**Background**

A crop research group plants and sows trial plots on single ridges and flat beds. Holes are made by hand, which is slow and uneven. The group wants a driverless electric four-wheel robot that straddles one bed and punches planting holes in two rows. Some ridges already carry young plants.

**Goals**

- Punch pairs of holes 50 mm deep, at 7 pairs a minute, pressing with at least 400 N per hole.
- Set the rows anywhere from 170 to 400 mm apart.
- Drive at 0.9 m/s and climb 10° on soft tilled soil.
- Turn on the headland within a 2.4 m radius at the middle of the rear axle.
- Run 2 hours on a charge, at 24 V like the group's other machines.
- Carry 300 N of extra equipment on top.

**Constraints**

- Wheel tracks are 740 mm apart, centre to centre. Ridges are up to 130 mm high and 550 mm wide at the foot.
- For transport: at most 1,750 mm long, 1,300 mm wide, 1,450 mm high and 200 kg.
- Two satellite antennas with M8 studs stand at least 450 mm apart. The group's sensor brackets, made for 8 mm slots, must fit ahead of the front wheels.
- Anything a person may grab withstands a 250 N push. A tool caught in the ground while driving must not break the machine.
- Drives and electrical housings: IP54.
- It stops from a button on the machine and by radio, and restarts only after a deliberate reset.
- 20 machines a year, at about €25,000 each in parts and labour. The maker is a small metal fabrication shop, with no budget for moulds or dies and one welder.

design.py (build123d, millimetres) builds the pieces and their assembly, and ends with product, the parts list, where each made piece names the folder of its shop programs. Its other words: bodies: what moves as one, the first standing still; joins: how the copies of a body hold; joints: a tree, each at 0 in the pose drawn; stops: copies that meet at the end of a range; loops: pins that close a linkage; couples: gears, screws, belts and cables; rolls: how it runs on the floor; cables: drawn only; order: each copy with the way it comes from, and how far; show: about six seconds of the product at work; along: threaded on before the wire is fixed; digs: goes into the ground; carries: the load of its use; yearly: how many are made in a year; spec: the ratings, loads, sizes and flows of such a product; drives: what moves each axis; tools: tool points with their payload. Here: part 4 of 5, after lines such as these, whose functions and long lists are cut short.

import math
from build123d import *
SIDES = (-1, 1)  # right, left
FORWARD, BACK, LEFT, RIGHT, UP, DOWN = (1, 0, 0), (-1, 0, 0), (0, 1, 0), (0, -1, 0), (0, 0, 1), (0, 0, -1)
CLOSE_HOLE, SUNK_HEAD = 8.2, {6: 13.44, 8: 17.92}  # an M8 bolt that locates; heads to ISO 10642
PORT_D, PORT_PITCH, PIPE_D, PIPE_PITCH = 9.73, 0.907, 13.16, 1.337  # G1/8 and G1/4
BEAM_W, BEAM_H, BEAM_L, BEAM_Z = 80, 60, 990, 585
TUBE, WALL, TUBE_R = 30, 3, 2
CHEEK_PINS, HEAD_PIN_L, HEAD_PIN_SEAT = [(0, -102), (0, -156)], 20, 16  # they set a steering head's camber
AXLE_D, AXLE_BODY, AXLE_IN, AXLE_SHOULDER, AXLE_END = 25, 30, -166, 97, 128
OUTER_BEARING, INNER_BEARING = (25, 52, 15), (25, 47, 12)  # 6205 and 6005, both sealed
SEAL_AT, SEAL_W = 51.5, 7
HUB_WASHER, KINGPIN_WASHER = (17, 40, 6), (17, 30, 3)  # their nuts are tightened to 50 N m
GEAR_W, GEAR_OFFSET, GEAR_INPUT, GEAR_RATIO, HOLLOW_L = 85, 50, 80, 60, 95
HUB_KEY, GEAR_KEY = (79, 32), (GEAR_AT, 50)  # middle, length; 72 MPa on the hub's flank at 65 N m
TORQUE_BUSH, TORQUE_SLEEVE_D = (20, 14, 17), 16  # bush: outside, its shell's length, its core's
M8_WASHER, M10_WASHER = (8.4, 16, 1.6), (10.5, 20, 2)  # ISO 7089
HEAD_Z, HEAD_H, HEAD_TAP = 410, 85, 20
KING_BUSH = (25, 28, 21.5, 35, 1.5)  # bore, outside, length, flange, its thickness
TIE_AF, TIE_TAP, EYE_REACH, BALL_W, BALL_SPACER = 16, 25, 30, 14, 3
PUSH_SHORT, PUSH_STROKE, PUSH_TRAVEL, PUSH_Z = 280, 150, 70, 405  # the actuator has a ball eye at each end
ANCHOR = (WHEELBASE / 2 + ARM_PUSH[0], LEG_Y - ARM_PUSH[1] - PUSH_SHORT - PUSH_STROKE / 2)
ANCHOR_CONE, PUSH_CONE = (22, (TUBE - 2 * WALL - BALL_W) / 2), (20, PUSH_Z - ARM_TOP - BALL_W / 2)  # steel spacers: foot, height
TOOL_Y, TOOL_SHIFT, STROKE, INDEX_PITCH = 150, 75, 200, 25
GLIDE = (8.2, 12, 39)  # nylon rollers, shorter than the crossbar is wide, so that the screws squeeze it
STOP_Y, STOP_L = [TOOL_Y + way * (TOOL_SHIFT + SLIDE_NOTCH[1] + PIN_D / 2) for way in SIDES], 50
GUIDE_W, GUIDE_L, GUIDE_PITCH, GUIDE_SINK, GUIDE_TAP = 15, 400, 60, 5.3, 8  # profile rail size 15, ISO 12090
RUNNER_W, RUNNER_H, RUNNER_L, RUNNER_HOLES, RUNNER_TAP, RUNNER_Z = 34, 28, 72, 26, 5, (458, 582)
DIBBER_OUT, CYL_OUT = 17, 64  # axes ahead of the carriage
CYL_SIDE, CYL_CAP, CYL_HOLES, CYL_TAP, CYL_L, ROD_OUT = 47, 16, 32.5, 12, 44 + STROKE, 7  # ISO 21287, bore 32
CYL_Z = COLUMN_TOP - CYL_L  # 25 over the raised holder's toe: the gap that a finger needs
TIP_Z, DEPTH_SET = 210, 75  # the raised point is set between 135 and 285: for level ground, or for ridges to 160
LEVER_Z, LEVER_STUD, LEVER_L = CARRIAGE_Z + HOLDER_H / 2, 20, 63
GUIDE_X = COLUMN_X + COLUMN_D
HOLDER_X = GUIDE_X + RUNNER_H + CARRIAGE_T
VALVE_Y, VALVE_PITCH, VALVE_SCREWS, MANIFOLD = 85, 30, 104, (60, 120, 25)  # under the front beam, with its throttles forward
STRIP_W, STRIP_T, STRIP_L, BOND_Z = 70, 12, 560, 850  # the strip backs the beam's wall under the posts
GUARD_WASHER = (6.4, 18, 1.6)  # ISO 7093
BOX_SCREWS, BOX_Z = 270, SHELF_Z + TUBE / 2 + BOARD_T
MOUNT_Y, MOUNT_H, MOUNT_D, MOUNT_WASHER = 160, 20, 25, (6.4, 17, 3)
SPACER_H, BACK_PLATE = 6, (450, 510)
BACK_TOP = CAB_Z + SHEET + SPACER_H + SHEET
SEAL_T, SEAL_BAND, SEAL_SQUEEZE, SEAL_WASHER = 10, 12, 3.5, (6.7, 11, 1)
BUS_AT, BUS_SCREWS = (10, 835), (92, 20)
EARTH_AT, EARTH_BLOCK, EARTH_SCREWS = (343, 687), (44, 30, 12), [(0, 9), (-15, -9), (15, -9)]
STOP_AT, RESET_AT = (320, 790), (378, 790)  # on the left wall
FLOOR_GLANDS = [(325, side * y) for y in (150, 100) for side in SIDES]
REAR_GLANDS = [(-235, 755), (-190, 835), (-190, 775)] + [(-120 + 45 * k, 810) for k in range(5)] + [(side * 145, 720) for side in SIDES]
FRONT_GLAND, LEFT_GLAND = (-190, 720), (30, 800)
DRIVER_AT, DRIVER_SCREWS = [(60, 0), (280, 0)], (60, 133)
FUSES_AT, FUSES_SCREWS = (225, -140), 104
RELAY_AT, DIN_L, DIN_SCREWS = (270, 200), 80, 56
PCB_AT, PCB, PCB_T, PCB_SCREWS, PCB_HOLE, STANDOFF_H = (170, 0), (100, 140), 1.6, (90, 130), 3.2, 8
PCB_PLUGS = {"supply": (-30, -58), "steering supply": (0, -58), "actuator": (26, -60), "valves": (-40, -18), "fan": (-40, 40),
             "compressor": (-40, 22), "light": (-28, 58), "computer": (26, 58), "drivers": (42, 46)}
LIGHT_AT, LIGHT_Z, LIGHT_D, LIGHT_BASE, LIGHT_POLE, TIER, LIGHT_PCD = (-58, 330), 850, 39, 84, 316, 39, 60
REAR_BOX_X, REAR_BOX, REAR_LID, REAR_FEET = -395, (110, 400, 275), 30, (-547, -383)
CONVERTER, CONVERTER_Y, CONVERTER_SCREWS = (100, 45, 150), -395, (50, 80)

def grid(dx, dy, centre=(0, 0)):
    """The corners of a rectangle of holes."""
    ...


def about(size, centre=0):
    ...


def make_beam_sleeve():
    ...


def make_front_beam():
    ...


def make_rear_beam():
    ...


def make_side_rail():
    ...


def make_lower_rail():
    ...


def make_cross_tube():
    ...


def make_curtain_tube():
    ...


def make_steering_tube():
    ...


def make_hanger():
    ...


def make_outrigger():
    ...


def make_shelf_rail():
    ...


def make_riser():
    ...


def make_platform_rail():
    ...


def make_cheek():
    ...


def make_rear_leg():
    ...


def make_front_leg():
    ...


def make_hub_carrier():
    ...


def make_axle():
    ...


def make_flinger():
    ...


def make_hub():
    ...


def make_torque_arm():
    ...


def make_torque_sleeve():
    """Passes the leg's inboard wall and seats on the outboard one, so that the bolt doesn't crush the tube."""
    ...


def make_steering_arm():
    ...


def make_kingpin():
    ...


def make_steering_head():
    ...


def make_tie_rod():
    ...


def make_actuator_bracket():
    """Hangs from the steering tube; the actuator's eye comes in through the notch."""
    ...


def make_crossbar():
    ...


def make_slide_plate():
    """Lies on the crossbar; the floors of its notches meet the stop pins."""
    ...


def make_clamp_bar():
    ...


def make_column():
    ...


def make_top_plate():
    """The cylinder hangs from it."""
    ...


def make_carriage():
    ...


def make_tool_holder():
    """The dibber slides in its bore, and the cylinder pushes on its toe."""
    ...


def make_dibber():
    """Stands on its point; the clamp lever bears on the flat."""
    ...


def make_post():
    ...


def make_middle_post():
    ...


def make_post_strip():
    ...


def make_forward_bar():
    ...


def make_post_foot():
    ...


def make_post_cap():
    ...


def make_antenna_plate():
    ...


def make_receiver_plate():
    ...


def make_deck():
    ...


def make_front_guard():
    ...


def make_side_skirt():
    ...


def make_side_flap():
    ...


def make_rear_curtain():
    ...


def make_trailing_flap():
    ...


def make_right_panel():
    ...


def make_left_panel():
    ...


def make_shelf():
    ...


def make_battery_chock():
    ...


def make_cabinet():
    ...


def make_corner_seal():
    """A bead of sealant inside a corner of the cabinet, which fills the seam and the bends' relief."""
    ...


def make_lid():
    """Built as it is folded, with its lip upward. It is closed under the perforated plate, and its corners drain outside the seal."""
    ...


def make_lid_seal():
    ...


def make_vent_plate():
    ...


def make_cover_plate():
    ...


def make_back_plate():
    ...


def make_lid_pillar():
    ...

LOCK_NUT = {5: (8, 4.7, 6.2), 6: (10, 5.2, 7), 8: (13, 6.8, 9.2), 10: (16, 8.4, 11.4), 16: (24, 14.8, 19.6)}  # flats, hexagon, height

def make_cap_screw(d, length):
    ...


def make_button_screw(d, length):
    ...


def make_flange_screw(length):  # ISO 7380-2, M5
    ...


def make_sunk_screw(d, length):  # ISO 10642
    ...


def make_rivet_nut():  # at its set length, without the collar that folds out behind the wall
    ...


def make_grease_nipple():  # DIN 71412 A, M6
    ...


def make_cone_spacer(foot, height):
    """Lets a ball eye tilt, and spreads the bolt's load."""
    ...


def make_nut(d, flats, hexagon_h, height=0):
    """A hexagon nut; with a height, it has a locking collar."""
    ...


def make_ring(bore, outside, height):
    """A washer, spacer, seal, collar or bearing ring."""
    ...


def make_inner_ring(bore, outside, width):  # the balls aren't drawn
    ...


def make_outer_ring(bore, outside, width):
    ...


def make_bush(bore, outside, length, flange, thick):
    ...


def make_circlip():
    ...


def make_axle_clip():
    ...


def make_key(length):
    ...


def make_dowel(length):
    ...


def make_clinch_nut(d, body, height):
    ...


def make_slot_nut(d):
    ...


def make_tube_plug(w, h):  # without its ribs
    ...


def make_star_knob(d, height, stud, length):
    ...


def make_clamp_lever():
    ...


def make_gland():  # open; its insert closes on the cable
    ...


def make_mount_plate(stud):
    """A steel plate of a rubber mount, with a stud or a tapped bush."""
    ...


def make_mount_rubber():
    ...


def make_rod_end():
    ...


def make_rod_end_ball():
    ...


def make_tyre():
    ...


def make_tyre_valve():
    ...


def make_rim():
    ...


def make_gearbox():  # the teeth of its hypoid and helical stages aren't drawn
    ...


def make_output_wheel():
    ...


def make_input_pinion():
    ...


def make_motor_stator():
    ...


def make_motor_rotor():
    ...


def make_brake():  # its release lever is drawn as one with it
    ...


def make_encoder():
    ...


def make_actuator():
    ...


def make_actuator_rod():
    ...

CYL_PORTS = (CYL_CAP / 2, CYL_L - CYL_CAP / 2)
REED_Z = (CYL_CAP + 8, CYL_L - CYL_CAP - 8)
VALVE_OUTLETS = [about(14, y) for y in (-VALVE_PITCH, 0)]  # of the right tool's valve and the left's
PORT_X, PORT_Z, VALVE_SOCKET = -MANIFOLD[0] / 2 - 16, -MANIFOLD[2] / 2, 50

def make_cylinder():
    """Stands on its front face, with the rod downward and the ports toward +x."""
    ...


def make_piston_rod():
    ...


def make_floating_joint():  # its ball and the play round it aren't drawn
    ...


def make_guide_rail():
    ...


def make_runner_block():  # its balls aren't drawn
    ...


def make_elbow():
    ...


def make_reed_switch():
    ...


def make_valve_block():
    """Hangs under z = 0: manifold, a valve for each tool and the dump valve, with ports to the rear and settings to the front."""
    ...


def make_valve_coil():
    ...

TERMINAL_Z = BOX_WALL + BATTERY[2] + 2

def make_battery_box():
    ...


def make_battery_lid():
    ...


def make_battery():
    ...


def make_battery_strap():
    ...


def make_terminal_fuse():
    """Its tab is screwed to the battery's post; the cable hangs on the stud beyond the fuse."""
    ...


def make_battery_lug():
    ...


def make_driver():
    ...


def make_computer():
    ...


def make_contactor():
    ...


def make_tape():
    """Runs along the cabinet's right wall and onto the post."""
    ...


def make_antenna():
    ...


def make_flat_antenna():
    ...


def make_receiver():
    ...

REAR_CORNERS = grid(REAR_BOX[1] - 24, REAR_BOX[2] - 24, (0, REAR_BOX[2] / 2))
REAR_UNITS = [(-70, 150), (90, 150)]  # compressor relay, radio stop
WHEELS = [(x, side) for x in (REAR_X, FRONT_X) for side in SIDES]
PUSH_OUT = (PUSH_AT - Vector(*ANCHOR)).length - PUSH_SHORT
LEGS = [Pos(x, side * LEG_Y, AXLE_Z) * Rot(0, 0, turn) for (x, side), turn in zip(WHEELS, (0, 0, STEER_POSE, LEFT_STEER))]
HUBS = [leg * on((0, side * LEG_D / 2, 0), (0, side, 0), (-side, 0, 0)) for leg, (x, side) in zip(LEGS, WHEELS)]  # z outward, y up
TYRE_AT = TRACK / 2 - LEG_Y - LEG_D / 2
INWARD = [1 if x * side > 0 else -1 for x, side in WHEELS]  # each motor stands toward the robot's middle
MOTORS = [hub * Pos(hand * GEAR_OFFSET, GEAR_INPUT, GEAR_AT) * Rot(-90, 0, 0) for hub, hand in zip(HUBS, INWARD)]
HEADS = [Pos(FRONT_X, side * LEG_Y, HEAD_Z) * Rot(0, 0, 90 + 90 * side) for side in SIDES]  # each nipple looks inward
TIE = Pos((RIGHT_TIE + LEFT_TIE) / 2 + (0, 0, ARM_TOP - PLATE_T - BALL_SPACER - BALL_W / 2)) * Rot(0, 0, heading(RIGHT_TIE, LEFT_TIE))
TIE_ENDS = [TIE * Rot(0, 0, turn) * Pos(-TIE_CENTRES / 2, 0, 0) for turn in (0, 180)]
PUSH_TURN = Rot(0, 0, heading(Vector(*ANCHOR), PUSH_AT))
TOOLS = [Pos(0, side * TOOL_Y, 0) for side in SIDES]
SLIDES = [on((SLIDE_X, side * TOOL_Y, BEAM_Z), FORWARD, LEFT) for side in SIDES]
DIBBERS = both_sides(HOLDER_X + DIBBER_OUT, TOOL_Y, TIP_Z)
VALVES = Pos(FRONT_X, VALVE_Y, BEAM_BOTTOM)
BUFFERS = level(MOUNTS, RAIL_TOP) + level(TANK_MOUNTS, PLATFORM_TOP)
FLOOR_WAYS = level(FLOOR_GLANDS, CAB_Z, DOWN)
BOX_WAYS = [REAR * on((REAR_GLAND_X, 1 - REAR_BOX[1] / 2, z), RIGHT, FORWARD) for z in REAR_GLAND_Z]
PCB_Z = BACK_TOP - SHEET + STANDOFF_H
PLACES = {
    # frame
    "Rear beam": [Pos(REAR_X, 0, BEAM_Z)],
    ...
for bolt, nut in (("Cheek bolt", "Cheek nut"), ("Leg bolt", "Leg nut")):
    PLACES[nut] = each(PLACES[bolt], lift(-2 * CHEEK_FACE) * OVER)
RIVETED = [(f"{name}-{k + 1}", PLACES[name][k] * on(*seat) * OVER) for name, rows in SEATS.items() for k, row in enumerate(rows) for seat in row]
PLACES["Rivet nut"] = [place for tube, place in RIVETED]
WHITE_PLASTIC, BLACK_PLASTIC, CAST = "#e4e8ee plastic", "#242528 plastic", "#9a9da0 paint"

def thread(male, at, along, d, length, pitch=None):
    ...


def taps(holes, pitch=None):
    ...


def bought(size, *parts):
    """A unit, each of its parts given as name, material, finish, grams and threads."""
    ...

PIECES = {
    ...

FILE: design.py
    **bought("filter regulator G1/4 with gauge, 1 MPa",
             ("Regulator", "zinc", CAST, 260, thread(False, (-12, -125, 128), BACK, PIPE_D, 12, PIPE_PITCH)),
             ("Regulator knob", "ABS", "#3d7cc9 plastic", 12), ("Gauge", "steel", "chrome", 60)),
    **bought("two-pole charging plug 50 A, keyed, with dust cap and a pilot contact that the charger's plug opens",
             ("Charging plug", "PC", "#d8485a plastic", 30), ("Plug cap", "rubber", "#d8485a rubber", 5)),
    **bought("rubber grommet for a 10 mm hole, cable 6", ("Grommet", "rubber", "grey rubber", 0.5)),
    **bought("nylon snap bush for a 12 mm hole in 6 mm plate", ("Light bush", "PA6", BLACK_PLASTIC, 0.5)),
    **bought("enclosure 400 x 275 x 140, IP65, base with 8 mm feet and brass inserts",
             ("Rear box", "ABS", WHITE_PLASTIC, 980, *taps([((-REAR_BOX[0], y, z), FORWARD, 4, 14) for y, z in REAR_CORNERS]
                                                           + [((-12, y, z + v), FORWARD, 4, 9) for y, z in REAR_UNITS for v in about(84)]))),
    **bought("enclosure 400 x 275 x 140, IP65, lid with gasket", ("Rear lid", "ABS", WHITE_PLASTIC, 490)),
    **bought("power relay 30 A, coil 24 V 2 W", ("Compressor relay", "PA6", BLACK_PLASTIC, 110)),
    **bought("radio stop receiver 24 V 3 W, 2 NC", ("Radio stop", "ABS", "yellow plastic", 240)),
    **bought("DC converter 24 V to 12 V, 100 W, finned and potted, IP67", ("Converter", "aluminium", "#7c8088 paint", 750,
                                                          *taps([((x, 0, z), RIGHT, 4, 8)
                                                                 for x, z in grid(*CONVERTER_SCREWS, (0, CONVERTER[2] / 2))]))),
}
for name in ("Circlip", "Axle clip", "Tape", "Battery strap"):
    PIECES[name]["flexible"] = True


def copies(*names, share=(0, 1)):
    """All copies of the pieces, or one of several equal shares of them."""
    k, shares = share
    return [f"{name}-{n + 1}" for name in names for n in range(k * len(PLACES[name]) // shares, (k + 1) * len(PLACES[name]) // shares)]


def place_of(copy):
    name, number = copy.rsplit("-", 1)
    return PLACES[name][int(number) - 1]


def point(place, *at):
    return [round(v, 4) for v in (place * Pos(*at) if at else place).position]


def way_of(place, way=UP):
    return [round(v, 6) + 0.0 for v in (place * Pos(*way)).position - place.position]


def joined(a, b, how):
    """Joins the copies of one piece, in equal shares, to those of another."""
    many, few = copies(a), copies(b)
    return [[copy, few[k * len(few) // len(many)], how] for k, copy in enumerate(many)]


# ---------------------------------------------------------------- bodies and joints
WHEEL_NAMES = [f"{end} {side}" for end in ("rear", "front") for side in ("right", "left")]
SIDE_NAMES = ["right", "left"]
TURNING = ("Axle", "Wheel bearing inner ring", "Floating bearing inner ring", "Flinger", "Hub key", "Gear key", "Hub", "Wheel stud", "Hub washer",
           "Hub nut", "Axle clip", "Rim", "Tyre", "Tyre valve", "Wheel nut", "Output wheel")
TORQUE_BUSH_PARTS = ("Bush shell", "Bush rubber", "Bush core")
STANDING = ("Hub carrier", "Carrier screw", "Wheel bearing outer ring", "Floating bearing outer ring", "Circlip", "Shaft seal", "Gearbox",
            "Motor stator", "Motor brake", "Motor encoder", "Motor screw", "Torque arm", "Arm screw", *TORQUE_BUSH_PARTS, "Torque sleeve",
            "Torque bolt", "Torque washer", "Torque nut")
STEERED = ("Front leg", "Steering arm", "Kingpin", "Kingpin washer", "Kingpin nut", "Tie bolt", "Tie nut", "Ball spacer")
LINKED = (["Rod end ball-1"], ["Left-hand ball-1", "Actuator ball-2", "Push spacer-1", "Push bolt-1", "Push nut-1"])
SHIFTED = ("Slide plate", "Slide roller", "Clamp bar", "Slide screw", "Column", "Column screw", "Guide rail", "Guide screw", "Top plate", "Top screw",
           "Air cylinder", "Air elbow", "Reed switch")
PLUNGING = ("Carriage", "Runner block", "Runner screw", "Tool holder", "Holder screw", "Floating joint", "Piston rod", "Clamp lever")

BODIES = {"chassis": ["Rear beam-1"], "tie rod": copies("Tie rod", "Rod end", "Jam nut", "Left-hand rod end", "Left-hand jam nut"),
          "actuator": ["Steering actuator-1"], "push rod": ["Actuator rod-1"]}
JOINTS, COUPLES, DRIVES, END_STOPS = [], [], [], []
for k, side in enumerate(SIDE_NAMES):
    BODIES[f"{side} leg"] = copies(*STEERED, share=(k, 2)) + copies(*STANDING, share=(k + 2, 4)) + LINKED[k]
    BODIES[f"{side} slide"] = copies(*SHIFTED, share=(k, 2))
    BODIES[f"{side} tool"] = copies(*PLUNGING, share=(k, 2))
    BODIES[f"{side} dibber"] = copies("Dibber", share=(k, 2))
    JOINTS += [
        {"name": f"{side} kingpin", "type": "hinge", "on": "chassis", "moves": f"{side} leg", "at": point(HEADS[k], 0, 0, HEAD_H / 2),
         "axis": list(UP)},
        {"name": f"{side} spacing", "type": "slide", "on": "chassis", "moves": f"{side} slide", "at": point(SLIDES[k]),
         "axis": [0, SIDES[k], 0], "range": [-TOOL_SHIFT, TOOL_SHIFT], "holds_by": [f"Slide plate-{k + 1}", "Crossbar-1"]},
        {"name": f"{side} plunge", "type": "slide", "on": f"{side} slide", "moves": f"{side} tool",
         "at": point(TOOLS[k], GUIDE_X + GUIDE_W / 2, 0, sum(RUNNER_Z) / 2), "axis": list(DOWN), "range": [0, STROKE]},
        {"name": f"{side} depth", "type": "slide", "on": f"{side} tool", "moves": f"{side} dibber", "at": point(DIBBERS[k], 0, 0, LEVER_Z - TIP_Z),
         "axis": list(DOWN), "range": [-DEPTH_SET, DEPTH_SET], "holds_by": [f"Clamp lever-{k + 1}", f"Dibber-{k + 1}"]}]
    END_STOPS += (
        [{"joint": f"{side} spacing", "at": at, "between": [f"Slide plate-{k + 1}", f"Stop pin-{pin + k}"]}
          for at, pin in zip(about(2 * TOOL_SHIFT), (1, 3))]
        + [{"joint": f"{side} plunge", "at": at, "between": [f"Piston rod-{k + 1}", f"Air cylinder-{k + 1}"]} for at in (0, STROKE)]
        + [{"joint": f"{side} depth", "at": at, "between": [f"Dibber-{k + 1}", f"Clamp lever-{k + 1}"]} for at in about(2 * DEPTH_SET)])
    # 483 N down at 6 bar and 138 N up at 2 bar; both tools together take 640 N of the front axle's 870
    DRIVES.append({"joint": f"{side} plunge", "by": [f"Air cylinder-{k + 1}", f"Piston rod-{k + 1}"], "rated": 480, "peak": 480, "speed": 300})
for k, corner in enumerate(WHEEL_NAMES):
    leg, n = f"{SIDE_NAMES[k - 2]} leg" if k > 1 else "chassis", k + 1
    BODIES[f"{corner} wheel"] = copies(*TURNING, share=(k, 4))
    BODIES[f"{corner} rotor"] = copies("Motor rotor", "Input pinion", share=(k, 4))
    JOINTS += [{"name": f"{corner} wheel", "type": "hinge", "on": leg, "moves": f"{corner} wheel", "at": point(HUBS[k], 0, 0, TYRE_AT),
                "axis": way_of(LEGS[k], LEFT)},
               {"name": f"{corner} rotor", "type": "hinge", "on": leg, "moves": f"{corner} rotor", "at": point(MOTORS[k]), "axis": list(UP)}]
    COUPLES.append({"follows": f"{corner} rotor", "drive": f"{corner} wheel", "ratio": GEAR_RATIO * INWARD[k] * WHEELS[k][1],
                    "between": [f"Input pinion-{n}", f"Output wheel-{n}"], "unit": True})
    DRIVES.append({"joint": f"{corner} wheel", "by": [f"Motor stator-{n}", f"Motor rotor-{n}"], "rated": 40, "peak": 65, "speed": 300, "brake": True})
STEER_RANGE = [round(PUSH_STROKE / 2 + way * PUSH_TRAVEL - PUSH_OUT, 1) for way in SIDES]
JOINTS += [
    {"name": "tie", "type": "hinge", "on": "left leg", "moves": "tie rod", "at": point(TIE_ENDS[1]), "axis": list(UP)},
    {"name": "actuator swing", "type": "hinge", "on": "chassis", "moves": "actuator", "at": [*ANCHOR, PUSH_Z], "axis": list(UP)},
    {"name": "steering", "type": "slide", "on": "actuator", "moves": "push rod", "at": point(place_of("Steering actuator-1"), PUSH_SHORT / 2, 0, 0),
     "axis": way_of(PUSH_TURN, FORWARD), "range": STEER_RANGE}]
# The front wheels are driven round their kingpins as it steers, which takes 170 N; scrubbing them braked would take 720 N.
DRIVES.append({"joint": "steering", "by": ["Steering actuator-1", "Actuator rod-1"], "rated": 750, "peak": 750, "speed": 25,
               "brake": True})  # it holds by its self-locking screw
LOOPS = [{"between": ["tie rod", "right leg"], "at": point(TIE_ENDS[0]), "axis": list(UP)},
         {"between": ["push rod", "left leg"], "at": point(place_of("Actuator rod-1")), "axis": list(UP)}]

JOINS = (
    [[a, rail, "weld"] for a in copies("Rear beam", "Front beam", "Cross tube", "Curtain tube", "Steering tube") for rail in copies("Side rail")]
    + [[rail, arm, "weld"] for k in range(2) for rail in copies("Shelf rail", share=(k, 2)) for arm in copies("Outrigger", share=(k, 2))]
    + [[riser, tube, "weld"] for riser, tube in zip(copies("Riser"), ["Curtain tube-1", "Cross tube-1"] * 2)]
    + [[sleeve, beam, "weld"] for k, beam in enumerate(copies("Rear beam", "Front beam")) for sleeve in copies("Beam sleeve", share=(k, 2))]
    + [[rail, tube, "weld"] for rail in copies("Lower rail") for tube in copies("Rear beam", "Front beam", "Crossbar")]
    + joined("Lower rail", "Side rail", "weld") + joined("Actuator bracket", "Steering tube", "weld")
    + [[nut, tube, "crimp"] for nut, (tube, place) in zip(copies("Rivet nut"), RIVETED)]
    + joined("Hanger", "Lower rail", "weld") + joined("Outrigger", "Hanger", "weld") + joined("Riser", "Platform rail", "weld")
    + joined("Front leg", "Steering arm", "weld") + joined("Kingpin", "Steering arm", "weld")
    # plugs, seals, bushes and pins bring their own oversize; they are drawn at the size of their holes
    + [[plug, tube, "press"] for plug, tube in
       zip(copies("Beam plug", "Tube plug"), ["Rear beam-1"] * 2 + ["Front beam-1"] * 2 + copies("Outrigger", "Side rail"))]
    + joined("Wheel bearing inner ring", "Axle", "press") + joined("Floating bearing inner ring", "Axle", "press")
    + joined("Wheel bearing outer ring", "Hub carrier", "press") + joined("Shaft seal", "Hub carrier", "press")
    + joined("Kingpin bush", "Steering head", "press") + joined("Stop pin", "Crossbar", "press")
    + joined("Head pin", "Steering head", "press") + joined("Bush shell", "Torque arm", "press")
    # the clamp screws of the reed switches aren't drawn
    + joined("Reed switch", "Air cylinder", "clamp")
    # clinch nuts are pressed into the flat sheet before it is folded and coated; the order fits them later
    + joined("Clinch nut", "Deck", "press") + joined("Plug nut", "Cabinet", "press")
    + joined("Gear nut", "Back plate", "press") + joined("Standoff", "Back plate", "press") + joined("Safety relay", "DIN rail", "snap")
    + joined("Battery strap", "Battery", "tie") + joined("Battery lid", "Battery box", "snap") + joined("Light bush", "Light bracket", "snap")
    + joined("Lid seal", "Lid", "glue") + joined("Vent plate", "Lid", "glue") + joined("Cover plate", "Lid", "glue")
    + joined("Corner seal", "Cabinet", "glue") + joined("Tablet screen", "Tablet", "glue")
    + [["Tape-1", "Cabinet-1", "glue"], ["Tape-1", "Post-1", "glue"], ["Tablet-1", "Lid-1", "rests"]])


# ---------------------------------------------------------------- order of assembly
def put(names, way, travel):
    return [{"put": list(names), "from": list(way), "travel": travel}]


def fit(name, travel, share=(0, 1), way=UP):
    """Steps that bring the copies of a piece in along one of their own axes."""
    sets = {}
    for copy in copies(name, share=share):
        sets.setdefault(tuple(way_of(place_of(copy), way)), []).append(copy)
    return [step for direction, names in sets.items() for step in put(names, direction, travel)]


def unit(names, travel, share=(0, 1), way=UP):
    """A bought unit comes in as one."""
    parts = copies(*names, share=share)
    return put(parts, way_of(place_of(parts[0]), way), travel)


def first(*names, share=(0, 1)):
    return [{"put": copies(*names, share=share)}]


def group(name, steps, way, travel):
    """Built on the bench, then brought in."""
    return [{"group": name, "steps": steps}] + put([f"@{name}"], way, travel)


def lowered(names, off, travel=220):
    """Let down into the cabinet, then pushed against its wall."""
    return [{"put": names, "path": [list(off), [0, 0, travel]]}]


def swung_in(name, drop):
    """Brought in from each side, then let down."""
    return [{"put": [copy], "path": [[0, 0, drop], [0, side * 280, 0]]} for copy, side in zip(copies(name), SIDES)]


def drive_steps(k):
    """Fits carrier, gearmotor and hub to a leg."""
    s, out, inward = (k, 4), way_of(HUBS[k]), way_of(HUBS[k], DOWN)
    carrier = (first("Axle", share=s) + unit(("Wheel bearing inner ring", "Wheel bearing outer ring"), 100, s)
               + unit(("Floating bearing inner ring", "Floating bearing outer ring"), 120, s, DOWN) + fit("Axle clip", 110, (2 * k, 8))
               + fit("Hub carrier", 230, s, DOWN)
               + fit("Circlip", 85, s) + fit("Shaft seal", 85, s) + fit("Flinger", 85, s) + fit("Gear key", 10, s) + fit("Hub key", 10, s))
    arm = first("Torque arm", share=s) + unit(TORQUE_BUSH_PARTS, 20, s)
    gearmotor = (first("Gearbox", "Output wheel", "Input pinion", share=s)
                 + unit(("Motor stator", "Motor rotor", "Motor brake", "Motor encoder"), 40, s) + fit("Motor screw", 120, s)
                 + group(f"torque arm {k + 1}", arm, out, 20) + fit("Arm screw", 20, s))
    return (group(f"carrier {k + 1}", carrier, out, 180) + fit("Carrier screw", 110, s) + fit("Torque sleeve", 110, s, DOWN)
            + group(f"gearmotor {k + 1}", gearmotor, inward, 110) + fit("Axle clip", 10, (2 * k + 1, 8))
            + fit("Torque bolt", 100, s) + fit("Torque washer", 20, s) + fit("Torque nut", 20, s)
            + group(f"hub {k + 1}", first("Hub", share=s) + fit("Wheel stud", 35, s), out, 80)
            + fit("Hub washer", 30, s) + fit("Hub nut", 30, s))


def leg_steps(k):
    s = (k, 2)
    head = first("Steering head", share=s) + fit("Kingpin bush", 25, s) + fit("Grease nipple", 10, s)
    arm = first("Steering arm", share=s) + fit("Kingpin", 25, s)  # welded from both sides before the leg closes over the tail
    front = (first("Front leg", share=s) + group(f"arm {k + 1}", arm, UP, 20) + drive_steps(k + 2)
             + group(f"head {k + 1}", head, UP, 120) + fit("Kingpin washer", 30, s) + fit("Kingpin nut", 30, s))
    return group(f"rear leg {k + 1}", first("Rear leg", share=s) + drive_steps(k), DOWN, 180) + group(f"front leg {k + 1}", front, DOWN, 130)


def rod_end_steps(end, ball, nut):
    return first(end, ball) + fit(nut, 30, way=DOWN)


def slide_steps(k):
    """Builds a slide on the bench, lets it down before the crossbar and clamps it on."""
    s, rollers = (k, 2), copies("Slide roller", share=(k, 2))
    carriage = first("Carriage", share=s) + fit("Tool holder", 20, s, FORWARD) + fit("Holder screw", 30, s) + fit("Floating joint", 15, s)
    slide = (first("Column", share=s) + fit("Slide plate", 20, s, DOWN) + fit("Column screw", 30, s) + fit("Guide rail", 20, s, FORWARD)
             + fit("Guide screw", 25, s) + fit("Runner block", 230, s) + group(f"carriage {k + 1}", carriage, FORWARD, 20) + fit("Runner screw", 25, s)
             + unit(("Air cylinder", "Piston rod"), 20, s) + fit("Top plate", 20, s) + fit("Top screw", 30, s) + fit("Air elbow", 10, s)
             + fit("Reed switch", 10, s, FORWARD) + fit("Dibber", 150, s, DOWN) + fit("Clamp lever", 25, s))
    return (group(f"slide {k + 1}", slide, UP, 460) + put(rollers[::2], DOWN, 30) + put(rollers[1::2], UP, 40)
            + put(copies("Clamp bar", share=s), DOWN, 90) + fit("Slide screw", 65, s))


MOUNT_PARTS, GLANDS = ("Mount foot", "Mount rubber", "Mount stud"), len(PLACES["Cable gland"])
ORDER = (
    # frame, with its rubber mounts, bars, cheeks and posts
    [{"put": ["Side rail-1"]}] + put(copies("Cross tube", "Curtain tube", "Steering tube"), LEFT, 20) + put(["Side rail-2"], LEFT, 20)
    + put(copies("Rear beam", "Front beam"), DOWN, 20) + put(copies("Lower rail"), DOWN, 70) + put(["Crossbar-1"], DOWN, 70)
    + put(copies("Hanger", "Actuator bracket"), DOWN, 20) + fit("Outrigger", 20, way=LEFT) + fit("Shelf rail", 40)
    + fit("Riser", 20) + fit("Platform rail", 20) + fit("Beam sleeve", 85) + fit("Stop pin", 55)
    + fit("Post strip", 800, way=LEFT) + fit("Post", 40) + fit("Middle post", 40) + fit("Post screw", 85) + fit("Rivet nut", 12)
    + fit("Post foot", 20) + fit("Foot screw", 15)
    + [step for k in range(len(BUFFERS)) for step in unit(MOUNT_PARTS, 25, (k, len(BUFFERS)))] + fit("Mount washer", 40) + fit("Mount screw", 40)
    + fit("Beam plug", 15) + fit("Tube plug", 15) + fit("Forward bar", 20) + fit("Bar screw", 105)
    + put(copies("Rear cheek", "Front cheek"), DOWN, 70) + fit("Cheek bolt", 125) + fit("Cheek nut", 25)
    # legs and steering
    + leg_steps(0) + leg_steps(1) + fit("Leg bolt", 125) + fit("Leg nut", 25) + fit("Head pin", 25, way=DOWN) + fit("Head screw", 30)
    + [{"put": copies("Steering actuator", "Actuator rod", "Actuator ball"), "path": [[50 * v for v in way_of(PUSH_TURN, FORWARD)], [-90, 0, 0]]}]
    + put(copies("Anchor spacer"), DOWN, 35) + fit("Anchor washer", 5) + fit("Anchor bolt", 55) + fit("Anchor nut", 20)
    + put(["Push spacer-1"], BACK, 40) + fit("Push bolt", 60) + fit("Push nut", 20) + fit("Ball spacer", 20, way=DOWN)
    + group("tie rod", rod_end_steps("Rod end", "Rod end ball", "Jam nut") + fit("Tie rod", 25)
            + group("left rod end", rod_end_steps("Left-hand rod end", "Left-hand ball", "Left-hand jam nut"), way_of(TIE, FORWARD), 25), DOWN, 30)
    + fit("Tie bolt", 45) + fit("Tie nut", 20)
    # tools and deck
    + slide_steps(0) + slide_steps(1)
    + unit(("Valve block", "Right valve coil", "Left valve coil", "Dump valve coil"), 40, way=DOWN) + fit("Valve screw", 40)
    + group("deck", first("Deck") + fit("Clinch nut", 5), UP, 80) + fit("Deck screw", 15)
    # cabinet
    + group("cabinet", first("Cabinet") + [{"put": copies("Corner seal"), "in_place": "poured"}] + fit("Plug nut", 5)
            + put(copies("Cable gland")[:len(FLOOR_WAYS)], DOWN, 12)
            + put(copies("Gland nut")[:len(FLOOR_WAYS)], UP, 12), UP, 40)
    + fit("Spacer", 20)
    + group("back plate", first("Back plate") + fit("Standoff", 10, way=DOWN) + fit("Gear nut", 5)
            + put(copies("Motor driver", "Computer", "Contactor", "Fuse block", "Charge fuse", "DIN rail", "IO board"), UP, 20)
            + fit("Gear screw", 12) + fit("Rail screw", 10) + fit("Board screw", 10) + fit("Safety relay", 20), UP, 220)
    + fit("Lid pillar", 15)
    + [step for k in range(len(FLOOR_WAYS), GLANDS - len(BOX_WAYS))
       for step in fit("Cable gland", 12, (k, GLANDS)) + fit("Gland nut", 8, (k, GLANDS))]
    + unit(("Isolator plate", "Isolator knob"), 20) + lowered(["Isolator contacts-1"], (0, 15, 0))
    + lowered(copies("Fan frame", "Fan rotor", "Fan mat"), (0, 5, 0)) + lowered(copies("Outlet frame", "Outlet mat"), (0, -5, 0))
    + fit("Fan grille", 10) + fit("Fan screw", 15) + fit("Reset button", 20) + lowered(["Reset contacts-1"], (0, -15, 0))
    + lowered(["Bus bar-1"], (0, 5, 0), 60) + lowered(["Earth block-1"], (0, 5, 0)) + fit("Wall screw", 15)
    + fit("Stop button", 20, (0, 2)) + lowered(["Stop contacts-1"], (0, -15, 0))
    + group("light", first("Light bracket") + fit("Light bush", 10)
            + unit(("Light pole", "Green tier", "Amber tier", "Red tier", "Light cap"), 20) + fit("Light screw", 20), LEFT, 30)
    + fit("Light bolt", 20) + fit("Light nut", 15)
    + group("lid", first("Lid") + fit("Lid seal", 20, way=DOWN) + fit("Vent plate", 10) + fit("Cover plate", 10), UP, 20)
    + fit("Lid washer", 5) + fit("Lid screw", 20) + unit(("Charging plug", "Plug cap"), 10) + fit("Plug screw", 30)
    # rear platform
    + group("rear box", first("Rear box") + put(copies("Compressor relay", "Radio stop"), BACK, 110) + fit("Unit screw", 110) + fit("Grommet", 10)
            + put(copies("Cable gland")[-len(BOX_WAYS):], RIGHT, 12) + put(copies("Gland nut")[-len(BOX_WAYS):], LEFT, 12)
            + fit("Stop button", 20, (1, 2)) + fit("Stop contacts", 15, (1, 2)) + fit("Rear lid", 20, way=BACK) + fit("Rear lid screw", 45), UP, 20)
    + fit("Rear box screw", 15)
    + group("compressor", first("Air receiver", "Pump", "Pump head", "Intake filter", "Drain cock") + unit(("Air cross", "Pressure switch"), 120)
            + unit(("Regulator", "Regulator knob", "Gauge"), 60, way=BACK), UP, 300) + fit("Tank nut", 20)
    + fit("Converter upright", 20) + fit("Upright screw", 20) + fit("Converter", 20, way=RIGHT) + fit("Converter screw", 15)
    # what the posts carry
    + fit("Knob nut", 320, (4, 5), FORWARD) + put(copies("Knob nut")[:-1], UP, 160) + fit("Post knob", 15) + fit("Bond screw", 15)
    + put(copies("Post cap", "Antenna plate", "Receiver plate"), UP, 10) + fit("Plate screw", 25)
    + put(copies("Stub antenna", "Flat antenna", "Satellite receiver"), UP, 25) + fit("Sensor screw", 15) + fit("Tape", 15, way=RIGHT)
    # skirts and guards
    + put(["Side skirt-1", "Side flap-1"], RIGHT, 20) + put(["Side skirt-2"], LEFT, 20) + put(copies("Rear curtain", "Trailing flap"), BACK, 20)
    + fit("Skirt screw", 15) + put(copies("Right panel", "Left panel"), DOWN, 20) + fit("Panel screw", 15)
    + fit("Front guard", 250, way=BACK) + fit("Guard washer", 5) + fit("Guard screw", 15) + fit("Guard knob", 15)
    # batteries, wheels and tablet
    + fit("Shelf", 250, way=LEFT) + fit("Battery box", 250, way=LEFT) + fit("Battery chock", 200) + fit("Box screw", 430)
    + swung_in("Battery", 180) + [{"put": copies("Battery strap"), "in_place": "tied"}]
    + fit("Battery lug", 10) + fit("Main fuse", 10) + fit("Terminal screw", 15) + swung_in("Battery lid", 90)
    + [step for k in range(len(WHEELS)) for step in unit(("Rim", "Tyre", "Tyre valve"), 110, (k, len(WHEELS)))] + fit("Wheel nut", 25)
    + unit(("Tablet", "Tablet screen"), 30))


# ---------------------------------------------------------------- cables and hoses
def lead(d, finish, *path, radius=0):
    """A cable along a path whose corners are rounded. A fourth entry names the body that holds a point, if the chassis doesn't."""
    points, bodies = [Vector(*p[:3]) for p in path], [p[3] if len(p) > 3 else "chassis" for p in path]
    legs = [b - a for a, b in zip(points, points[1:])]
    room = [leg.length * (0.9 if k in (0, len(legs) - 1) else 0.49) for k, leg in enumerate(legs)]
    through = [(bodies[0], points[0], legs[0])]
    for k in range(1, len(legs)):
        back = min(room[k - 1], room[k], (radius or 5 * d) * math.tan(math.radians(legs[k - 1].get_angle(legs[k])) / 2))
        through += [(bodies[k], points[k] - legs[k - 1].normalized() * back, legs[k - 1]),
                    (bodies[k], points[k] + legs[k].normalized() * back, legs[k])]
    through.append((bodies[-1], points[-1], legs[-1]))
    kept = [a for a, b in zip(through, through[1:]) if (a[1] - b[1]).length > d or a is through[0]] + through[-1:]
    return {"d": d, "finish": finish,
            "through": [[body, [round(v, 2) for v in at], [round(v, 4) for v in way.normalized()]] for body, at, way in kept]}


def plug(name, height):
    """Comes down on a socket of the I/O board."""
    x, y = [a + b for a, b in zip(PCB_AT, PCB_PLUGS[name])]
    return [(x, y, height), (x, y, PCB_Z + PCB_T)]


def rear_way(k, outside, inside):
    """Passes inward through a gland in the cabinet's rear wall."""
    return [(outside, *REAR_GLANDS[k]), (inside, *REAR_GLANDS[k])]


def floor_way(k, below, above):
    return [(*FLOOR_GLANDS[k], below), (*FLOOR_GLANDS[k], above)]


def fused(k, height):
    """Comes down on a way of the fuse block."""
    x, y = FUSES_AT[0] + 13 * k - 32.5, FUSES_AT[1] + 19
    return [(x, y, height), (x, y, BACK_TOP + 22)]


def driver_terminal(k, y, height):
    return [(DRIVER_AT[k][0] - 31, y, height), (DRIVER_AT[k][0] - 31, y, BACK_TOP + 38)]


def at_relay(x, y, height):
    """Comes down on a terminal of the safety relay."""
    return [(RELAY_AT[0] + x, RELAY_AT[1] + y, height), (RELAY_AT[0] + x, RELAY_AT[1] + y, RELAY_TOP)]


def driver_socket(k, y, height):
    return [(DRIVER_AT[k][0] + 29, y, height), (DRIVER_AT[k][0] + 29, y, BACK_TOP + 33)]


def valve_port(y, behind, depth=0):
    """Comes forward into the rear of the valve block."""
    return [tuple(point(VALVES, PORT_X + x, y, PORT_Z)) for x in (-behind, depth)]


def motor_cable(k):
    """Phases, brake and encoder in one screened cable, from the motor's socket to its driver. A front one loops up ahead of the tie rod."""
    (x, side), body = WHEELS[k], [f"{SIDE_NAMES[k - 2]} leg"] if k > 1 else []
    socket = [(*point(MOTORS[k], 0, reach, 45), *body) for reach in (51, 105 if k > 1 else 115)]
    way = ([(*point(LEGS[k], u, -side * v, w), *body) for u, v, w in MOTOR_LOOP] + floor_way(k - 2, 590, 775) if k > 1 else
           [(x + 50, side * 66, 500), (-240, side * 145, 600), *rear_way(8 + k, -215, -10), (0, side * 100, 775)])
    return lead(9, CABLE, *socket, *way, *driver_terminal(k // 2, side * 42, 775), radius=60)


def tool_leads(k):
    """Two air tubes and two reed leads run back from the valve block, and loop out to a slide."""
    side, body, x, y = SIDES[k], f"{SIDE_NAMES[k]} slide", HOLDER_X + CYL_OUT, SIDES[k] * TOOL_Y
    elbow, face = y - side * (CYL_SIDE / 2 + 14), x + 24
    tubes = [lead(6, HOSE, *valve_port(outlet, 40, 12)[::-1], (290, side * 14, z),
                  *[(x - u, elbow - side * v, CYL_Z + port + way * 70 + w, body) for u, v, w in TUBE_LOOP], (x, elbow, CYL_Z + port + way * 8, body))
             for outlet, z, port, way in zip(VALVE_OUTLETS[k], (525, 580), CYL_PORTS, (1, -1))]
    reeds = [lead(3, CABLE, (face, y, CYL_Z + z + up, body), (face + 7, y - side * 10, CYL_Z + z + 2 * up, body),
                  (face + 7, y - side * 45, CYL_Z + z + 5 * up, body), (150, side * 6, height), (300, side * 6, height + 10),
                  *valve_port(side * 2 - VALVE_SOCKET, 30))
             for z, up, height in zip(REED_Z, (6, -6), (505, 560))]
    return tubes + reeds


CABLE, RED_CABLE, GREY_CABLE, HOSE = "#1e1e22 rubber", "#d63c52 rubber", "#a6a6b0 rubber", "#4784dc rubber"
CHARGE_WAY = [(105, -289, 680), (60, -328, 698), (-40, -328, 715), (-130, -300, 800)]
SPARE_COIL = [(-55 + (104 - 9 * (k // 6 % 2)) * math.cos(math.radians(150 + 60 * k)),
               -412 + (78 - 9 * (k // 6 % 2)) * math.sin(math.radians(150 + 60 * k)), 702 + 0.9 * k)
              for k in range(29)]
CONDUIT = [(-457, -93, 915), (-457, -145, 944), (-457, -275, 944), (-325, -255, 800),
           (-215, -215, 790)]  # one sleeve holds the compressor's supply and control
MOTOR_LOOP = [(30, 190, 210), (-115, 60, 235)]  # ahead of, inboard of and above the axle's place in a front leg
TUBE_LOOP = [(60, 10, 55), (60, 0, 0), (0, 0, 0)]  # behind, inboard of and above an air tube's last bend: clear of the carriage
RELAY_TOP, STUD_Z, POLE_Z = BACK_TOP + 112, BACK_TOP + 75, BOX_Z + TERMINAL_Z + 4

# Rails:
#   24 V main, 80 A: two batteries in series, a fuse on each plus post, isolator; 16 mm2. Its return is the bus bar.
#   29 V charging, 15 A: the plug, through its own 20 A fuse, to the isolator's battery side. The robot charges locked off, and stays dead.
#   24 V drives, 4 x 18 A peak: contactor to both drivers; 10 mm2 each. A driver feeds two motors with their brakes and reads their encoders.
#   24 V fused: I/O board 7.5 A, compressor 25 A, converter 7.5 A, safety relay 2 A.
#   24 V safe, 4 A: from the I/O board through a contact of the safety relay and back, for steering bridge, valves and compressor relay.
#   12 V, 8 A: converter to the computer, which feeds satellite receiver and tablet.
#   5 V, 0.5 A: on the I/O board, for its controller, the RS-232 link to the computer, the reed switches and the actuator's potentiometer.
# The I/O board switches both tools' valves, three lamps, fan and compressor relay; the pressure switch lies in that relay's coil circuit.
# Both stop buttons, the radio stop and the charging plug's pilot contact lie in series on the safety relay. It drops the contactor, the drivers'
# safe-torque-off inputs and the safe rail: the brakes close, steering and compressor stop, and the dump valve shuts off the receiver and
# vents both cylinders, whose tools then sink by their own 25 N. Only the reset button closes it again, and only if the contactor's mirror
# contact shows that it has opened.
# A gate on the I/O board enables the drivers only while both upper reed switches are closed.
# Air: receiver, regulator at 6 bar, 8 mm hose, valve block, 6 mm tubes. The tools return at 2 bar, so a stroke of both takes 3.1 l of free air;
# at 8 strokes a minute the compressor, with 35 l a minute, runs 70% of the time. The throttles set 300 mm/s.
# Cooling: the fan in the right wall blows 20 m3/h across the cabinet and out through the left wall; 75 W warm it by 11 K.
# Fused, signal and motor cables carry their own return. Each is one round lead, whatever its cores
CABLES = [
    # batteries: plus, series link and minus
    lead(9, RED_CABLE, (85, 461, POLE_Z), (30, 465, POLE_Z), (-300, 465, POLE_Z - 1), (-300, 380, 730), (-165, 250, 765), *rear_way(0, -165, -26),
         radius=60),
    lead(9, RED_CABLE, (-123, -490, POLE_Z), (-215, -490, POLE_Z - 1), (-222, -455, 570), (-295, -425, 555), (-318, -415, 650), (-250, -410, 715),
         (-170, -372, 745), (-170, -300, 685), (-100, -230, 680), (-100, 270, 680), (-245, 340, 650), (-245, 490, POLE_Z - 1),
         (-101, 490, POLE_Z + 1), radius=60),
    lead(9, CABLE, (81, -482, POLE_Z + 1), (52, -465, POLE_Z + 1), (-245, -465, POLE_Z - 1), (-215, -425, 560), (-290, -450, 505), (-355, -440, 600),
         (-290, -370, 720), (-165, -290, 835), *rear_way(1, -165, -20), (-20, -250, BUS_AT[1]), radius=70),
    # charging plug: minus, plus by way of its fuse to the isolator's battery side, and the pilot contact
    lead(6, CABLE, (100, -490, POLE_Z), (215, -490, POLE_Z - 1), (235, -430, 600), (345, -390, 585), (350, -380, 660), (255, -310, 745),
         (165, -296, 750), (108, -292, 730), (108, -289, 691), (136, -289, 691), radius=60),
    lead(6, RED_CABLE, (136, -289, 677), *CHARGE_WAY, *rear_way(2, -130, 62), (62, -190, 690), (29, -190, 690), radius=40),
    lead(6, RED_CABLE, (-9, -190, 690), (-52, -190, 690), (-52, -235, 730), (-26, -235, 730)),
    lead(3, GREY_CABLE, (136, -289, 684), *CHARGE_WAY, *rear_way(2, -130, -10), (150, -60, 830), *at_relay(-12, 0, 830), radius=40),
    # power in the cabinet
    lead(9, RED_CABLE, (34, -235, STUD_Z), (79, -235, STUD_Z), (79, -155, STUD_Z)),
    lead(7, RED_CABLE, (34, -250, 728), (110, -235, 728), (190, -222, 688), (190, -165, 688)),
    lead(7, RED_CABLE, (111, -145, STUD_Z), (111, -60, STUD_Z), *driver_terminal(0, -14, STUD_Z)),
    lead(7, RED_CABLE, (116, -150, STUD_Z), (175, -150, STUD_Z), (175, -14, STUD_Z), *driver_terminal(1, -14, STUD_Z)),
    lead(7, CABLE, (0, -250, BUS_AT[1]), (0, -60, BUS_AT[1]), *driver_terminal(0, 28, BUS_AT[1])),
    lead(7, CABLE, (20, -250, BUS_AT[1]), (20, -180, BUS_AT[1]), *driver_terminal(1, 14, BUS_AT[1])),
    lead(7, CABLE, (40, -250, BUS_AT[1]), (40, -205, BUS_AT[1]), (260, -205, 810), (260, -205, 688), (260, -165, 688)),
    lead(5, CABLE, *fused(0, 730)[::-1], *plug("supply", 730)),
    lead(5, CABLE, *fused(5, 820)[::-1], (294, 200, 820), (294, 200, RELAY_TOP)),
    # the motor cables' screens go to the earthing block; the cabinet stands on rubber, so a lead bonds it to the frame
    lead(4, CABLE, (EARTH_AT[0], -266, 690), (EARTH_AT[0], -230, 690), (358, -200, 690), (358, -66, 690), (312, -66, BACK_TOP + 5)),
    lead(3, CABLE, (238, -285, 792), (252, -296, 790), (335, -296, 803), (425, -298, BOND_Z), (473, -298, BOND_Z), (473, -255, BOND_Z), radius=40),
    # stop circuit: contactor's coil and mirror contact, both drivers' safe-torque-off, safe rail, stop and reset buttons, rear box
    lead(5, CABLE, *at_relay(12, -5, 845)[::-1], (95, -100, 845), (95, -100, 728), (95, -130, 728)),
    lead(4, CABLE, *at_relay(12, 5, 852)[::-1], (108, -100, 852), (108, -100, 728), (108, -130, 728)),
    *[lead(4, CABLE, *at_relay(6 * side - 12, -7, 810)[::-1], *driver_socket(k, 6, 810)) for k, side in enumerate(SIDES)],
    lead(5, CABLE, *at_relay(0, 0, 825)[::-1], *plug("steering supply", 800)),
    lead(4, CABLE, (313, 205, RELAY_TOP - 32), (313, 205, 790), (STOP_AT[0], 232, 790)),
    lead(4, CABLE, (313, 195, RELAY_TOP - 32), (313, 195, 790), (RESET_AT[0], 195, 790), (RESET_AT[0], 236, 790)),
    lead(6, RED_CABLE, (-430, 35, 915), (-430, -10, 950), (-475, -90, 970), (-475, -235, 970), (-540, -280, 950), (-560, -290, 860),
         (-515, -295, 780), (-420, -300, 735), (-310, -290, 760), (-232, -270, 840), (-190, -250, 945), (-150, -130, 905), *rear_way(5, -150, 110),
         (246, 200, 815), (246, 200, RELAY_TOP), radius=120),
    lead(4, CABLE, (-430, 145, 890), (-430, 172, 890), (-457, 172, 905), (-457, 172, 933)),
    # compressor: supply and control to its relay, relay to motor, pressure switch, delivery pipe
    lead(12, CABLE, *CONDUIT, *rear_way(3, -175, 120), *fused(1, 810), radius=50),
    lead(6, CABLE, *CONDUIT, *rear_way(3, -175, 20), *plug("compressor", 790), radius=50),
    lead(12, CABLE, (-457, -93, 875), (-457, -145, 840), (-457, -270, 840), (-457, -270, 685), (-400, 240, 685), (-283, 240, 800), (-283, 215, 1032),
         (-283, 130, 1032), radius=45),
    lead(5, "#6a3438 rubber", (-212, -140, 1031), (-212, -165, 985), (-320, -215, 850), (-385, -235, 795), (-425, -235, 793), (-425, -70, 793),
         (-425, -70, 863), radius=40),
    lead(8, "copper", (-253, 85, 1160), (-218, 85, 1160), (-205, 40, 1080), (-225, -30, 1000), (-240, -30, 953)),
    # converter, computer and what hangs on it
    lead(6, RED_CABLE, (-415, -440, 717), (-412, -470, 710), (-360, -470, 615), (-305, -365, 600), (-250, -330, 700), (-185, -190, 765),
         *rear_way(4, -150, 140), *fused(2, 795), radius=60),
    lead(3, CABLE, (-408, -440, 712), (-405, -462, 705), (-355, -462, 612), (-290, -410, 600), (-270, -435, 535), (-242, -430, 440), (-240, -408, 394),
         (-184, -408, 398), radius=30),  # 0 V is bonded to the frame at this one point, under a panel screw
    lead(8, GREY_CABLE, (-390, -420, 735), (-340, -410, 700), (-295, -335, 680), (-240, -310, 800), (-190, -230, 885), (-135, -130, 875),
         (-150, -30, 850), *rear_way(6, -150, -5), (70, 90, 810), (70, 90, 700), (70, 137.5, 700), radius=60),
    lead(6, CABLE, (-65, 105, 883), (-100, 105, 883), (-112, 105, 700), (-112, -250, 700), *SPARE_COIL, (-118, -290, 725), (-135, -200, 790),
         (-135, 0, 780), *rear_way(7, -135, -15), (10, 200, 810), (10, 200, 700), (45, 200, 700), radius=70),
    lead(4, CABLE, (150, 137.5, 700), (150, 100, 700), (165, 85, 730), *plug("computer", 730)),
    lead(4, CABLE, (100, 137.5, 700), (100, 100, 700), (95, 70, 735), *driver_socket(0, 15, 735)),
    lead(4, CABLE, *driver_socket(0, -15, 765)[::-1], *driver_socket(1, -15, 765)),
    lead(6, CABLE, (195, 160, 700), (350, 100, 720), (355, *FRONT_GLAND), (490, *FRONT_GLAND), (490, -292, 700), (436, -292, 760), (436, -280, 1090),
         (415, -240, 1128), (451, -120, 1128), (451, -60, 1128)),
    lead(3, CABLE, (431, -250, 1149), (412, -250, 1149), (412, -150, 1150), (470, -100, 1128), (470, -60, 1128)),
    lead(3, CABLE, (431, 250, 1149), (412, 250, 1149), (412, 170, 1095), (455, 110, 1128), (455, 60, 1128)),
    lead(3, CABLE, (503, 221, 1149), (503, 170, 1149), (485, 110, 1128), (485, 60, 1128)),
    # I/O board: the drivers' enable, light, fan, valve block, steering actuator
    *[lead(3, CABLE, *driver_socket(k, 23, 750)[::-1], *plug("drivers", 750)) for k in range(len(DRIVER_AT))],
    lead(7, CABLE, (*LIGHT_AT, LIGHT_Z + LIGHT_POLE - 5), (*LIGHT_AT, 780), (-30, 385, 780), (LEFT_GLAND[0], 370, LEFT_GLAND[1]),
         (LEFT_GLAND[0], 220, LEFT_GLAND[1]), *plug("light", 770)),
    lead(3, CABLE, (232, -248, 715), (232, -200, 725), *plug("fan", 740)),
    lead(7, CABLE, *valve_port(VALVE_SOCKET, 40)[::-1], *floor_way(3, 575, 742), *plug("valves", 742)),
    lead(7, CABLE, *[(*point(place_of("Steering actuator-1"), 52, 0, z), "actuator") for z in (60, 115)], (290, -50, 565), *floor_way(2, 575, 735),
         *plug("actuator", 735)),
    *[motor_cable(k) for k in range(len(WHEELS))],
    # air
    lead(8, HOSE, (-348, -125, 1043), (-400, -125, 1043), (-432, -222, 1035), (-505, -250, 970), (-560, -250, 870), (-575, -240, 660),
         (-380, -230, 662), (-290, -120, 540), (-120, 0, 548), (255, 0, 548), *valve_port(VALVE_PITCH, 60, 12), radius=90),
    *tool_leads(0), *tool_leads(1),
]


def placed(name, piece):
    return [place * piece for place in PLACES[name]]


if __name__ == "__main__":
    assembly = Compound(children=[
        *placed("Rear beam", make_rear_beam()),  # Rear beam
        *placed("Front beam", make_front_beam()),  # Front beam
        *placed("Beam sleeve", make_beam_sleeve()),  # Beam sleeve
        *placed("Side rail", make_side_rail()),  # Side rail
        *placed("Lower rail", make_lower_rail()),  # Lower rail
        *placed("Cross tube", make_cross_tube()),  # Cross tube
        *placed("Curtain tube", make_curtain_tube()),  # Curtain tube
        *placed("Steering tube", make_steering_tube()),  # Steering tube
        *placed("Hanger", make_hanger()),  # Hanger
        *placed("Outrigger", make_outrigger()),  # Outrigger
        *placed("Shelf rail", make_shelf_rail()),  # Shelf rail
        *placed("Riser", make_riser()),  # Riser
        *placed("Platform rail", make_platform_rail()),  # Platform rail
        *placed("Beam plug", make_tube_plug(BEAM_W, BEAM_H)),  # Beam plug
        *placed("Tube plug", make_tube_plug(TUBE, TUBE)),  # Tube plug
        *placed("Rivet nut", make_rivet_nut()),  # Rivet nut
        *placed("Rear cheek", make_cheek()),  # Rear cheek
        *placed("Front cheek", make_cheek()),  # Front cheek
        *placed("Cheek bolt", make_cap_screw(8, 110)),  # Cheek bolt
        *placed("Cheek nut", make_nut(8, *LOCK_NUT[8])),  # Cheek nut
        *placed("Leg bolt", make_cap_screw(8, 110)),  # Leg bolt
        *placed("Leg nut", make_nut(8, *LOCK_NUT[8])),  # Leg nut
        *placed("Head screw", make_cap_screw(8, 25)),  # Head screw

        *placed("Head pin", make_dowel(HEAD_PIN_L)),  # Head pin
        *placed("Rear leg", make_rear_leg()),  # Rear leg
        *placed("Front leg", make_front_leg()),  # Front leg
        *placed("Hub carrier", make_hub_carrier()),  # Hub carrier
        *placed("Carrier screw", make_cap_screw(8, 16)),  # Carrier screw
        *placed("Axle", make_axle()),  # Axle
        *placed("Wheel bearing inner ring", make_inner_ring(*OUTER_BEARING)),  # Wheel bearing inner ring
        *placed("Wheel bearing outer ring", make_outer_ring(*OUTER_BEARING)),  # Wheel bearing outer ring
        *placed("Floating bearing inner ring", make_inner_ring(*INNER_BEARING)),  # Floating bearing inner ring
        *placed("Floating bearing outer ring", make_outer_ring(*INNER_BEARING)),  # Floating bearing outer ring
        *placed("Circlip", make_circlip()),  # Circlip
        *placed("Axle clip", make_axle_clip()),  # Axle clip
        *placed("Shaft seal", make_ring(AXLE_BODY, OUTER_BEARING[1], SEAL_W)),  # Shaft seal
        *placed("Flinger", make_flinger()),  # Flinger
        *placed("Hub key", make_key(HUB_KEY[1])),  # Hub key
        *placed("Gear key", make_key(GEAR_KEY[1])),  # Gear key
        *placed("Hub", make_hub()),  # Hub
        *placed("Wheel stud", make_cap_screw(10, 30)),  # Wheel stud
        *placed("Hub washer", make_ring(*HUB_WASHER)),  # Hub washer
        *placed("Hub nut", make_nut(16, *LOCK_NUT[16])),  # Hub nut
        *placed("Rim", make_rim()),  # Rim
        *placed("Tyre", make_tyre()),  # Tyre
        *placed("Tyre valve", make_tyre_valve()),  # Tyre valve
        *placed("Wheel nut", make_nut(10, *LOCK_NUT[10])),  # Wheel nut
        *placed("Gearbox", make_gearbox()),  # Gearbox
        *placed("Output wheel", make_output_wheel()),  # Output wheel
        *placed("Input pinion", make_input_pinion()),  # Input pinion
        *placed("Torque arm", make_torque_arm()),  # Torque arm
        *placed("Arm screw", make_button_screw(8, 16)),  # Arm screw
        *placed("Bush shell", make_ring(18, *TORQUE_BUSH[:2])),  # Bush shell
        *placed("Bush rubber", make_ring(12, 18, TORQUE_BUSH[1])),  # Bush rubber
        *placed("Bush core", make_ring(CLOSE_HOLE, 12, TORQUE_BUSH[2])),  # Bush core
        *placed("Torque sleeve", make_torque_sleeve()),  # Torque sleeve
        *placed("Torque bolt", make_cap_screw(8, 90)),  # Torque bolt
        *placed("Torque washer", make_ring(*M8_WASHER)),  # Torque washer
        *placed("Torque nut", make_nut(8, *LOCK_NUT[8])),  # Torque nut
        *placed("Motor stator", make_motor_stator()),  # Motor stator
        *placed("Motor rotor", make_motor_rotor()),  # Motor rotor
        *placed("Motor brake", make_brake()),  # Motor brake
        *placed("Motor encoder", make_encoder()),  # Motor encoder
        *placed("Motor screw", make_cap_screw(5, 16)),  # Motor screw
        *placed("Steering arm", make_steering_arm()),  # Steering arm
        *placed("Kingpin", make_kingpin()),  # Kingpin
        *placed("Steering head", make_steering_head()),  # Steering head
        *placed("Grease nipple", make_grease_nipple()),  # Grease nipple
        *placed("Kingpin bush", make_bush(*KING_BUSH)),  # Kingpin bush
        *placed("Kingpin washer", make_ring(*KINGPIN_WASHER)),  # Kingpin washer
        *placed("Kingpin nut", make_nut(16, *LOCK_NUT[16])),  # Kingpin nut
        *placed("Tie rod", make_tie_rod()),  # Tie rod
        *placed("Rod end", make_rod_end()),  # Rod end
        *placed("Rod end ball", make_rod_end_ball()),  # Rod end ball
        *placed("Jam nut", make_nut(10, 16, 5)),  # Jam nut
        *placed("Left-hand rod end", make_rod_end()),  # Left-hand rod end
        *placed("Left-hand ball", make_rod_end_ball()),  # Left-hand ball
        *placed("Left-hand jam nut", make_nut(10, 16, 5)),  # Left-hand jam nut
        *placed("Ball spacer", make_ring(10.2, 14, BALL_SPACER)),  # Ball spacer
        *placed("Tie bolt", make_cap_screw(10, 40)),  # Tie bolt
        *placed("Tie nut", make_nut(10, *LOCK_NUT[10])),  # Tie nut
        *placed("Actuator bracket", make_actuator_bracket()),  # Actuator bracket
        *placed("Steering actuator", make_actuator()),  # Steering actuator
        *placed("Actuator rod", make_actuator_rod()),  # Actuator rod
        *placed("Actuator ball", make_rod_end_ball()),  # Actuator ball
        *placed("Anchor spacer", make_cone_spacer(*ANCHOR_CONE)),  # Anchor spacer
        *placed("Anchor washer", make_ring(*M10_WASHER)),  # Anchor washer
        *placed("Anchor bolt", make_cap_screw(10, 50)),  # Anchor bolt
        *placed("Anchor nut", make_nut(10, *LOCK_NUT[10])),  # Anchor nut
        *placed("Push spacer", make_cone_spacer(*PUSH_CONE)),  # Push spacer
        *placed("Push bolt", make_cap_screw(10, 55)),  # Push bolt
        *placed("Push nut", make_nut(10, *LOCK_NUT[10])),  # Push nut
        *placed("Crossbar", make_crossbar()),  # Crossbar
        *placed("Stop pin", make_dowel(STOP_L)),  # Stop pin
        *placed("Slide plate", make_slide_plate()),  # Slide plate
        *placed("Slide roller", make_ring(*GLIDE)),  # Slide roller
        *placed("Clamp bar", make_clamp_bar()),  # Clamp bar
        *placed("Slide screw", make_cap_screw(8, 60)),  # Slide screw
        *placed("Column", make_column()),  # Column
        *placed("Column screw", make_sunk_screw(8, 25)),  # Column screw
        *placed("Guide rail", make_guide_rail()),  # Guide rail
        *placed("Guide screw", make_cap_screw(4, 16)),  # Guide screw
        *placed("Runner block", make_runner_block()),  # Runner block
        *placed("Carriage", make_carriage()),  # Carriage
        *placed("Runner screw", make_cap_screw(4, 20)),  # Runner screw
        *placed("Tool holder", make_tool_holder()),  # Tool holder
        *placed("Holder screw", make_cap_screw(6, 25)),  # Holder screw
        *placed("Floating joint", make_floating_joint()),  # Floating joint
        *placed("Top plate", make_top_plate()),  # Top plate
        *placed("Top screw", make_sunk_screw(6, 25)),  # Top screw
        *placed("Air cylinder", make_cylinder()),  # Air cylinder
        *placed("Piston rod", make_piston_rod()),  # Piston rod
        *placed("Air elbow", make_elbow()),  # Air elbow
        *placed("Reed switch", make_reed_switch()),  # Reed switch
        *placed("Dibber", make_dibber()),  # Dibber
        *placed("Clamp lever", make_clamp_lever()),  # Clamp lever
        *placed("Valve block", make_valve_block()),  # Valve block
        *placed("Right valve coil", make_valve_coil()),  # Right valve coil
        *placed("Left valve coil", make_valve_coil()),  # Left valve coil
        *placed("Dump valve coil", make_valve_coil()),  # Dump valve coil
        *placed("Valve screw", make_cap_screw(5, 35)),  # Valve screw
        *placed("Post", make_post()),  # Post
        *placed("Middle post", make_middle_post()),  # Middle post
        *placed("Post strip", make_post_strip()),  # Post strip
        *placed("Post screw", make_cap_screw(8, 35)),  # Post screw
        *placed("Post foot", make_post_foot()),  # Post foot
        *placed("Foot screw", make_flange_screw(14)),  # Foot screw
        *placed("Forward bar", make_forward_bar()),  # Forward bar
        *placed("Bar screw", make_cap_screw(8, 25)),  # Bar screw
        *placed("Post cap", make_post_cap()),  # Post cap
        *placed("Antenna plate", make_antenna_plate()),  # Antenna plate
        *placed("Receiver plate", make_receiver_plate()),  # Receiver plate
        *placed("Plate screw", make_button_screw(8, 20)),  # Plate screw
        *placed("Stub antenna", make_antenna()),  # Stub antenna
        *placed("Flat antenna", make_flat_antenna()),  # Flat antenna
        *placed("Satellite receiver", make_receiver()),  # Satellite receiver
        *placed("Sensor screw", make_button_screw(4, 10)),  # Sensor screw
        *placed("Post knob", make_star_knob(25, 16, 5, 10)),  # Post knob
        *placed("Knob nut", make_slot_nut(5)),  # Knob nut
        *placed("Bond screw", make_flange_screw(10)),  # Bond screw
        *placed("Tape", make_tape()),  # Tape
        *placed("Deck", make_deck()),  # Deck
        *placed("Deck screw", make_flange_screw(14)),  # Deck screw
        *placed("Clinch nut", make_clinch_nut(6, 11, 4)),  # Clinch nut
        *placed("Front guard", make_front_guard()),  # Front guard
        *placed("Guard washer", make_ring(*GUARD_WASHER)),  # Guard washer
        *placed("Guard screw", make_button_screw(6, 12)),  # Guard screw
        *placed("Guard knob", make_star_knob(50, 34, 6, 12)),  # Guard knob
        *placed("Side skirt", make_side_skirt()),  # Side skirt
        *placed("Side flap", make_side_flap()),  # Side flap
        *placed("Rear curtain", make_rear_curtain()),  # Rear curtain
        *placed("Trailing flap", make_trailing_flap()),  # Trailing flap
        *placed("Skirt screw", make_flange_screw(14)),  # Skirt screw
        *placed("Right panel", make_right_panel()),  # Right panel
        *placed("Left panel", make_left_panel()),  # Left panel
        *placed("Panel screw", make_flange_screw(14)),  # Panel screw
        *placed("Shelf", make_shelf()),  # Shelf
        *placed("Battery box", make_battery_box()),  # Battery box
        *placed("Battery chock", make_battery_chock()),  # Battery chock
        *placed("Box screw", make_flange_screw(40)),  # Box screw
        *placed("Battery", make_battery()),  # Battery
        *placed("Battery strap", make_battery_strap()),  # Battery strap
        *placed("Main fuse", make_terminal_fuse()),  # Main fuse
        *placed("Battery lug", make_battery_lug()),  # Battery lug
        *placed("Terminal screw", make_cap_screw(6, 12)),  # Terminal screw
        *placed("Battery lid", make_battery_lid()),  # Battery lid
        *placed("Mount foot", make_mount_plate(stud=False)),  # Mount foot
        *placed("Mount rubber", make_mount_rubber()),  # Mount rubber
        *placed("Mount stud", make_mount_plate(stud=True)),  # Mount stud
        *placed("Mount washer", make_ring(*MOUNT_WASHER)),  # Mount washer
        *placed("Mount screw", make_cap_screw(6, 10)),  # Mount screw
        *placed("Cabinet", make_cabinet()),  # Cabinet
        *placed("Corner seal", make_corner_seal()),  # Corner seal
        *placed("Spacer", make_ring(6.4, 12, SPACER_H)),  # Spacer
        *placed("Back plate", make_back_plate()),  # Back plate
        *placed("Lid pillar", make_lid_pillar()),  # Lid pillar
        *placed("Lid", make_lid()),  # Lid
        *placed("Lid seal", make_lid_seal()),  # Lid seal
        *placed("Lid washer", make_ring(*SEAL_WASHER)),  # Lid washer
        *placed("Lid screw", make_button_screw(6, 16)),  # Lid screw
        *placed("Vent plate", make_vent_plate()),  # Vent plate
        *placed("Cover plate", make_cover_plate()),  # Cover plate
        *placed("Cable gland", make_gland()),  # Cable gland
        *placed("Gland nut", make_nut(20, 26, 6)),  # Gland nut
        *placed("Motor driver", make_driver()),  # Motor driver
        *placed("Computer", make_computer()),  # Computer
        *placed("Contactor", make_contactor()),  # Contactor
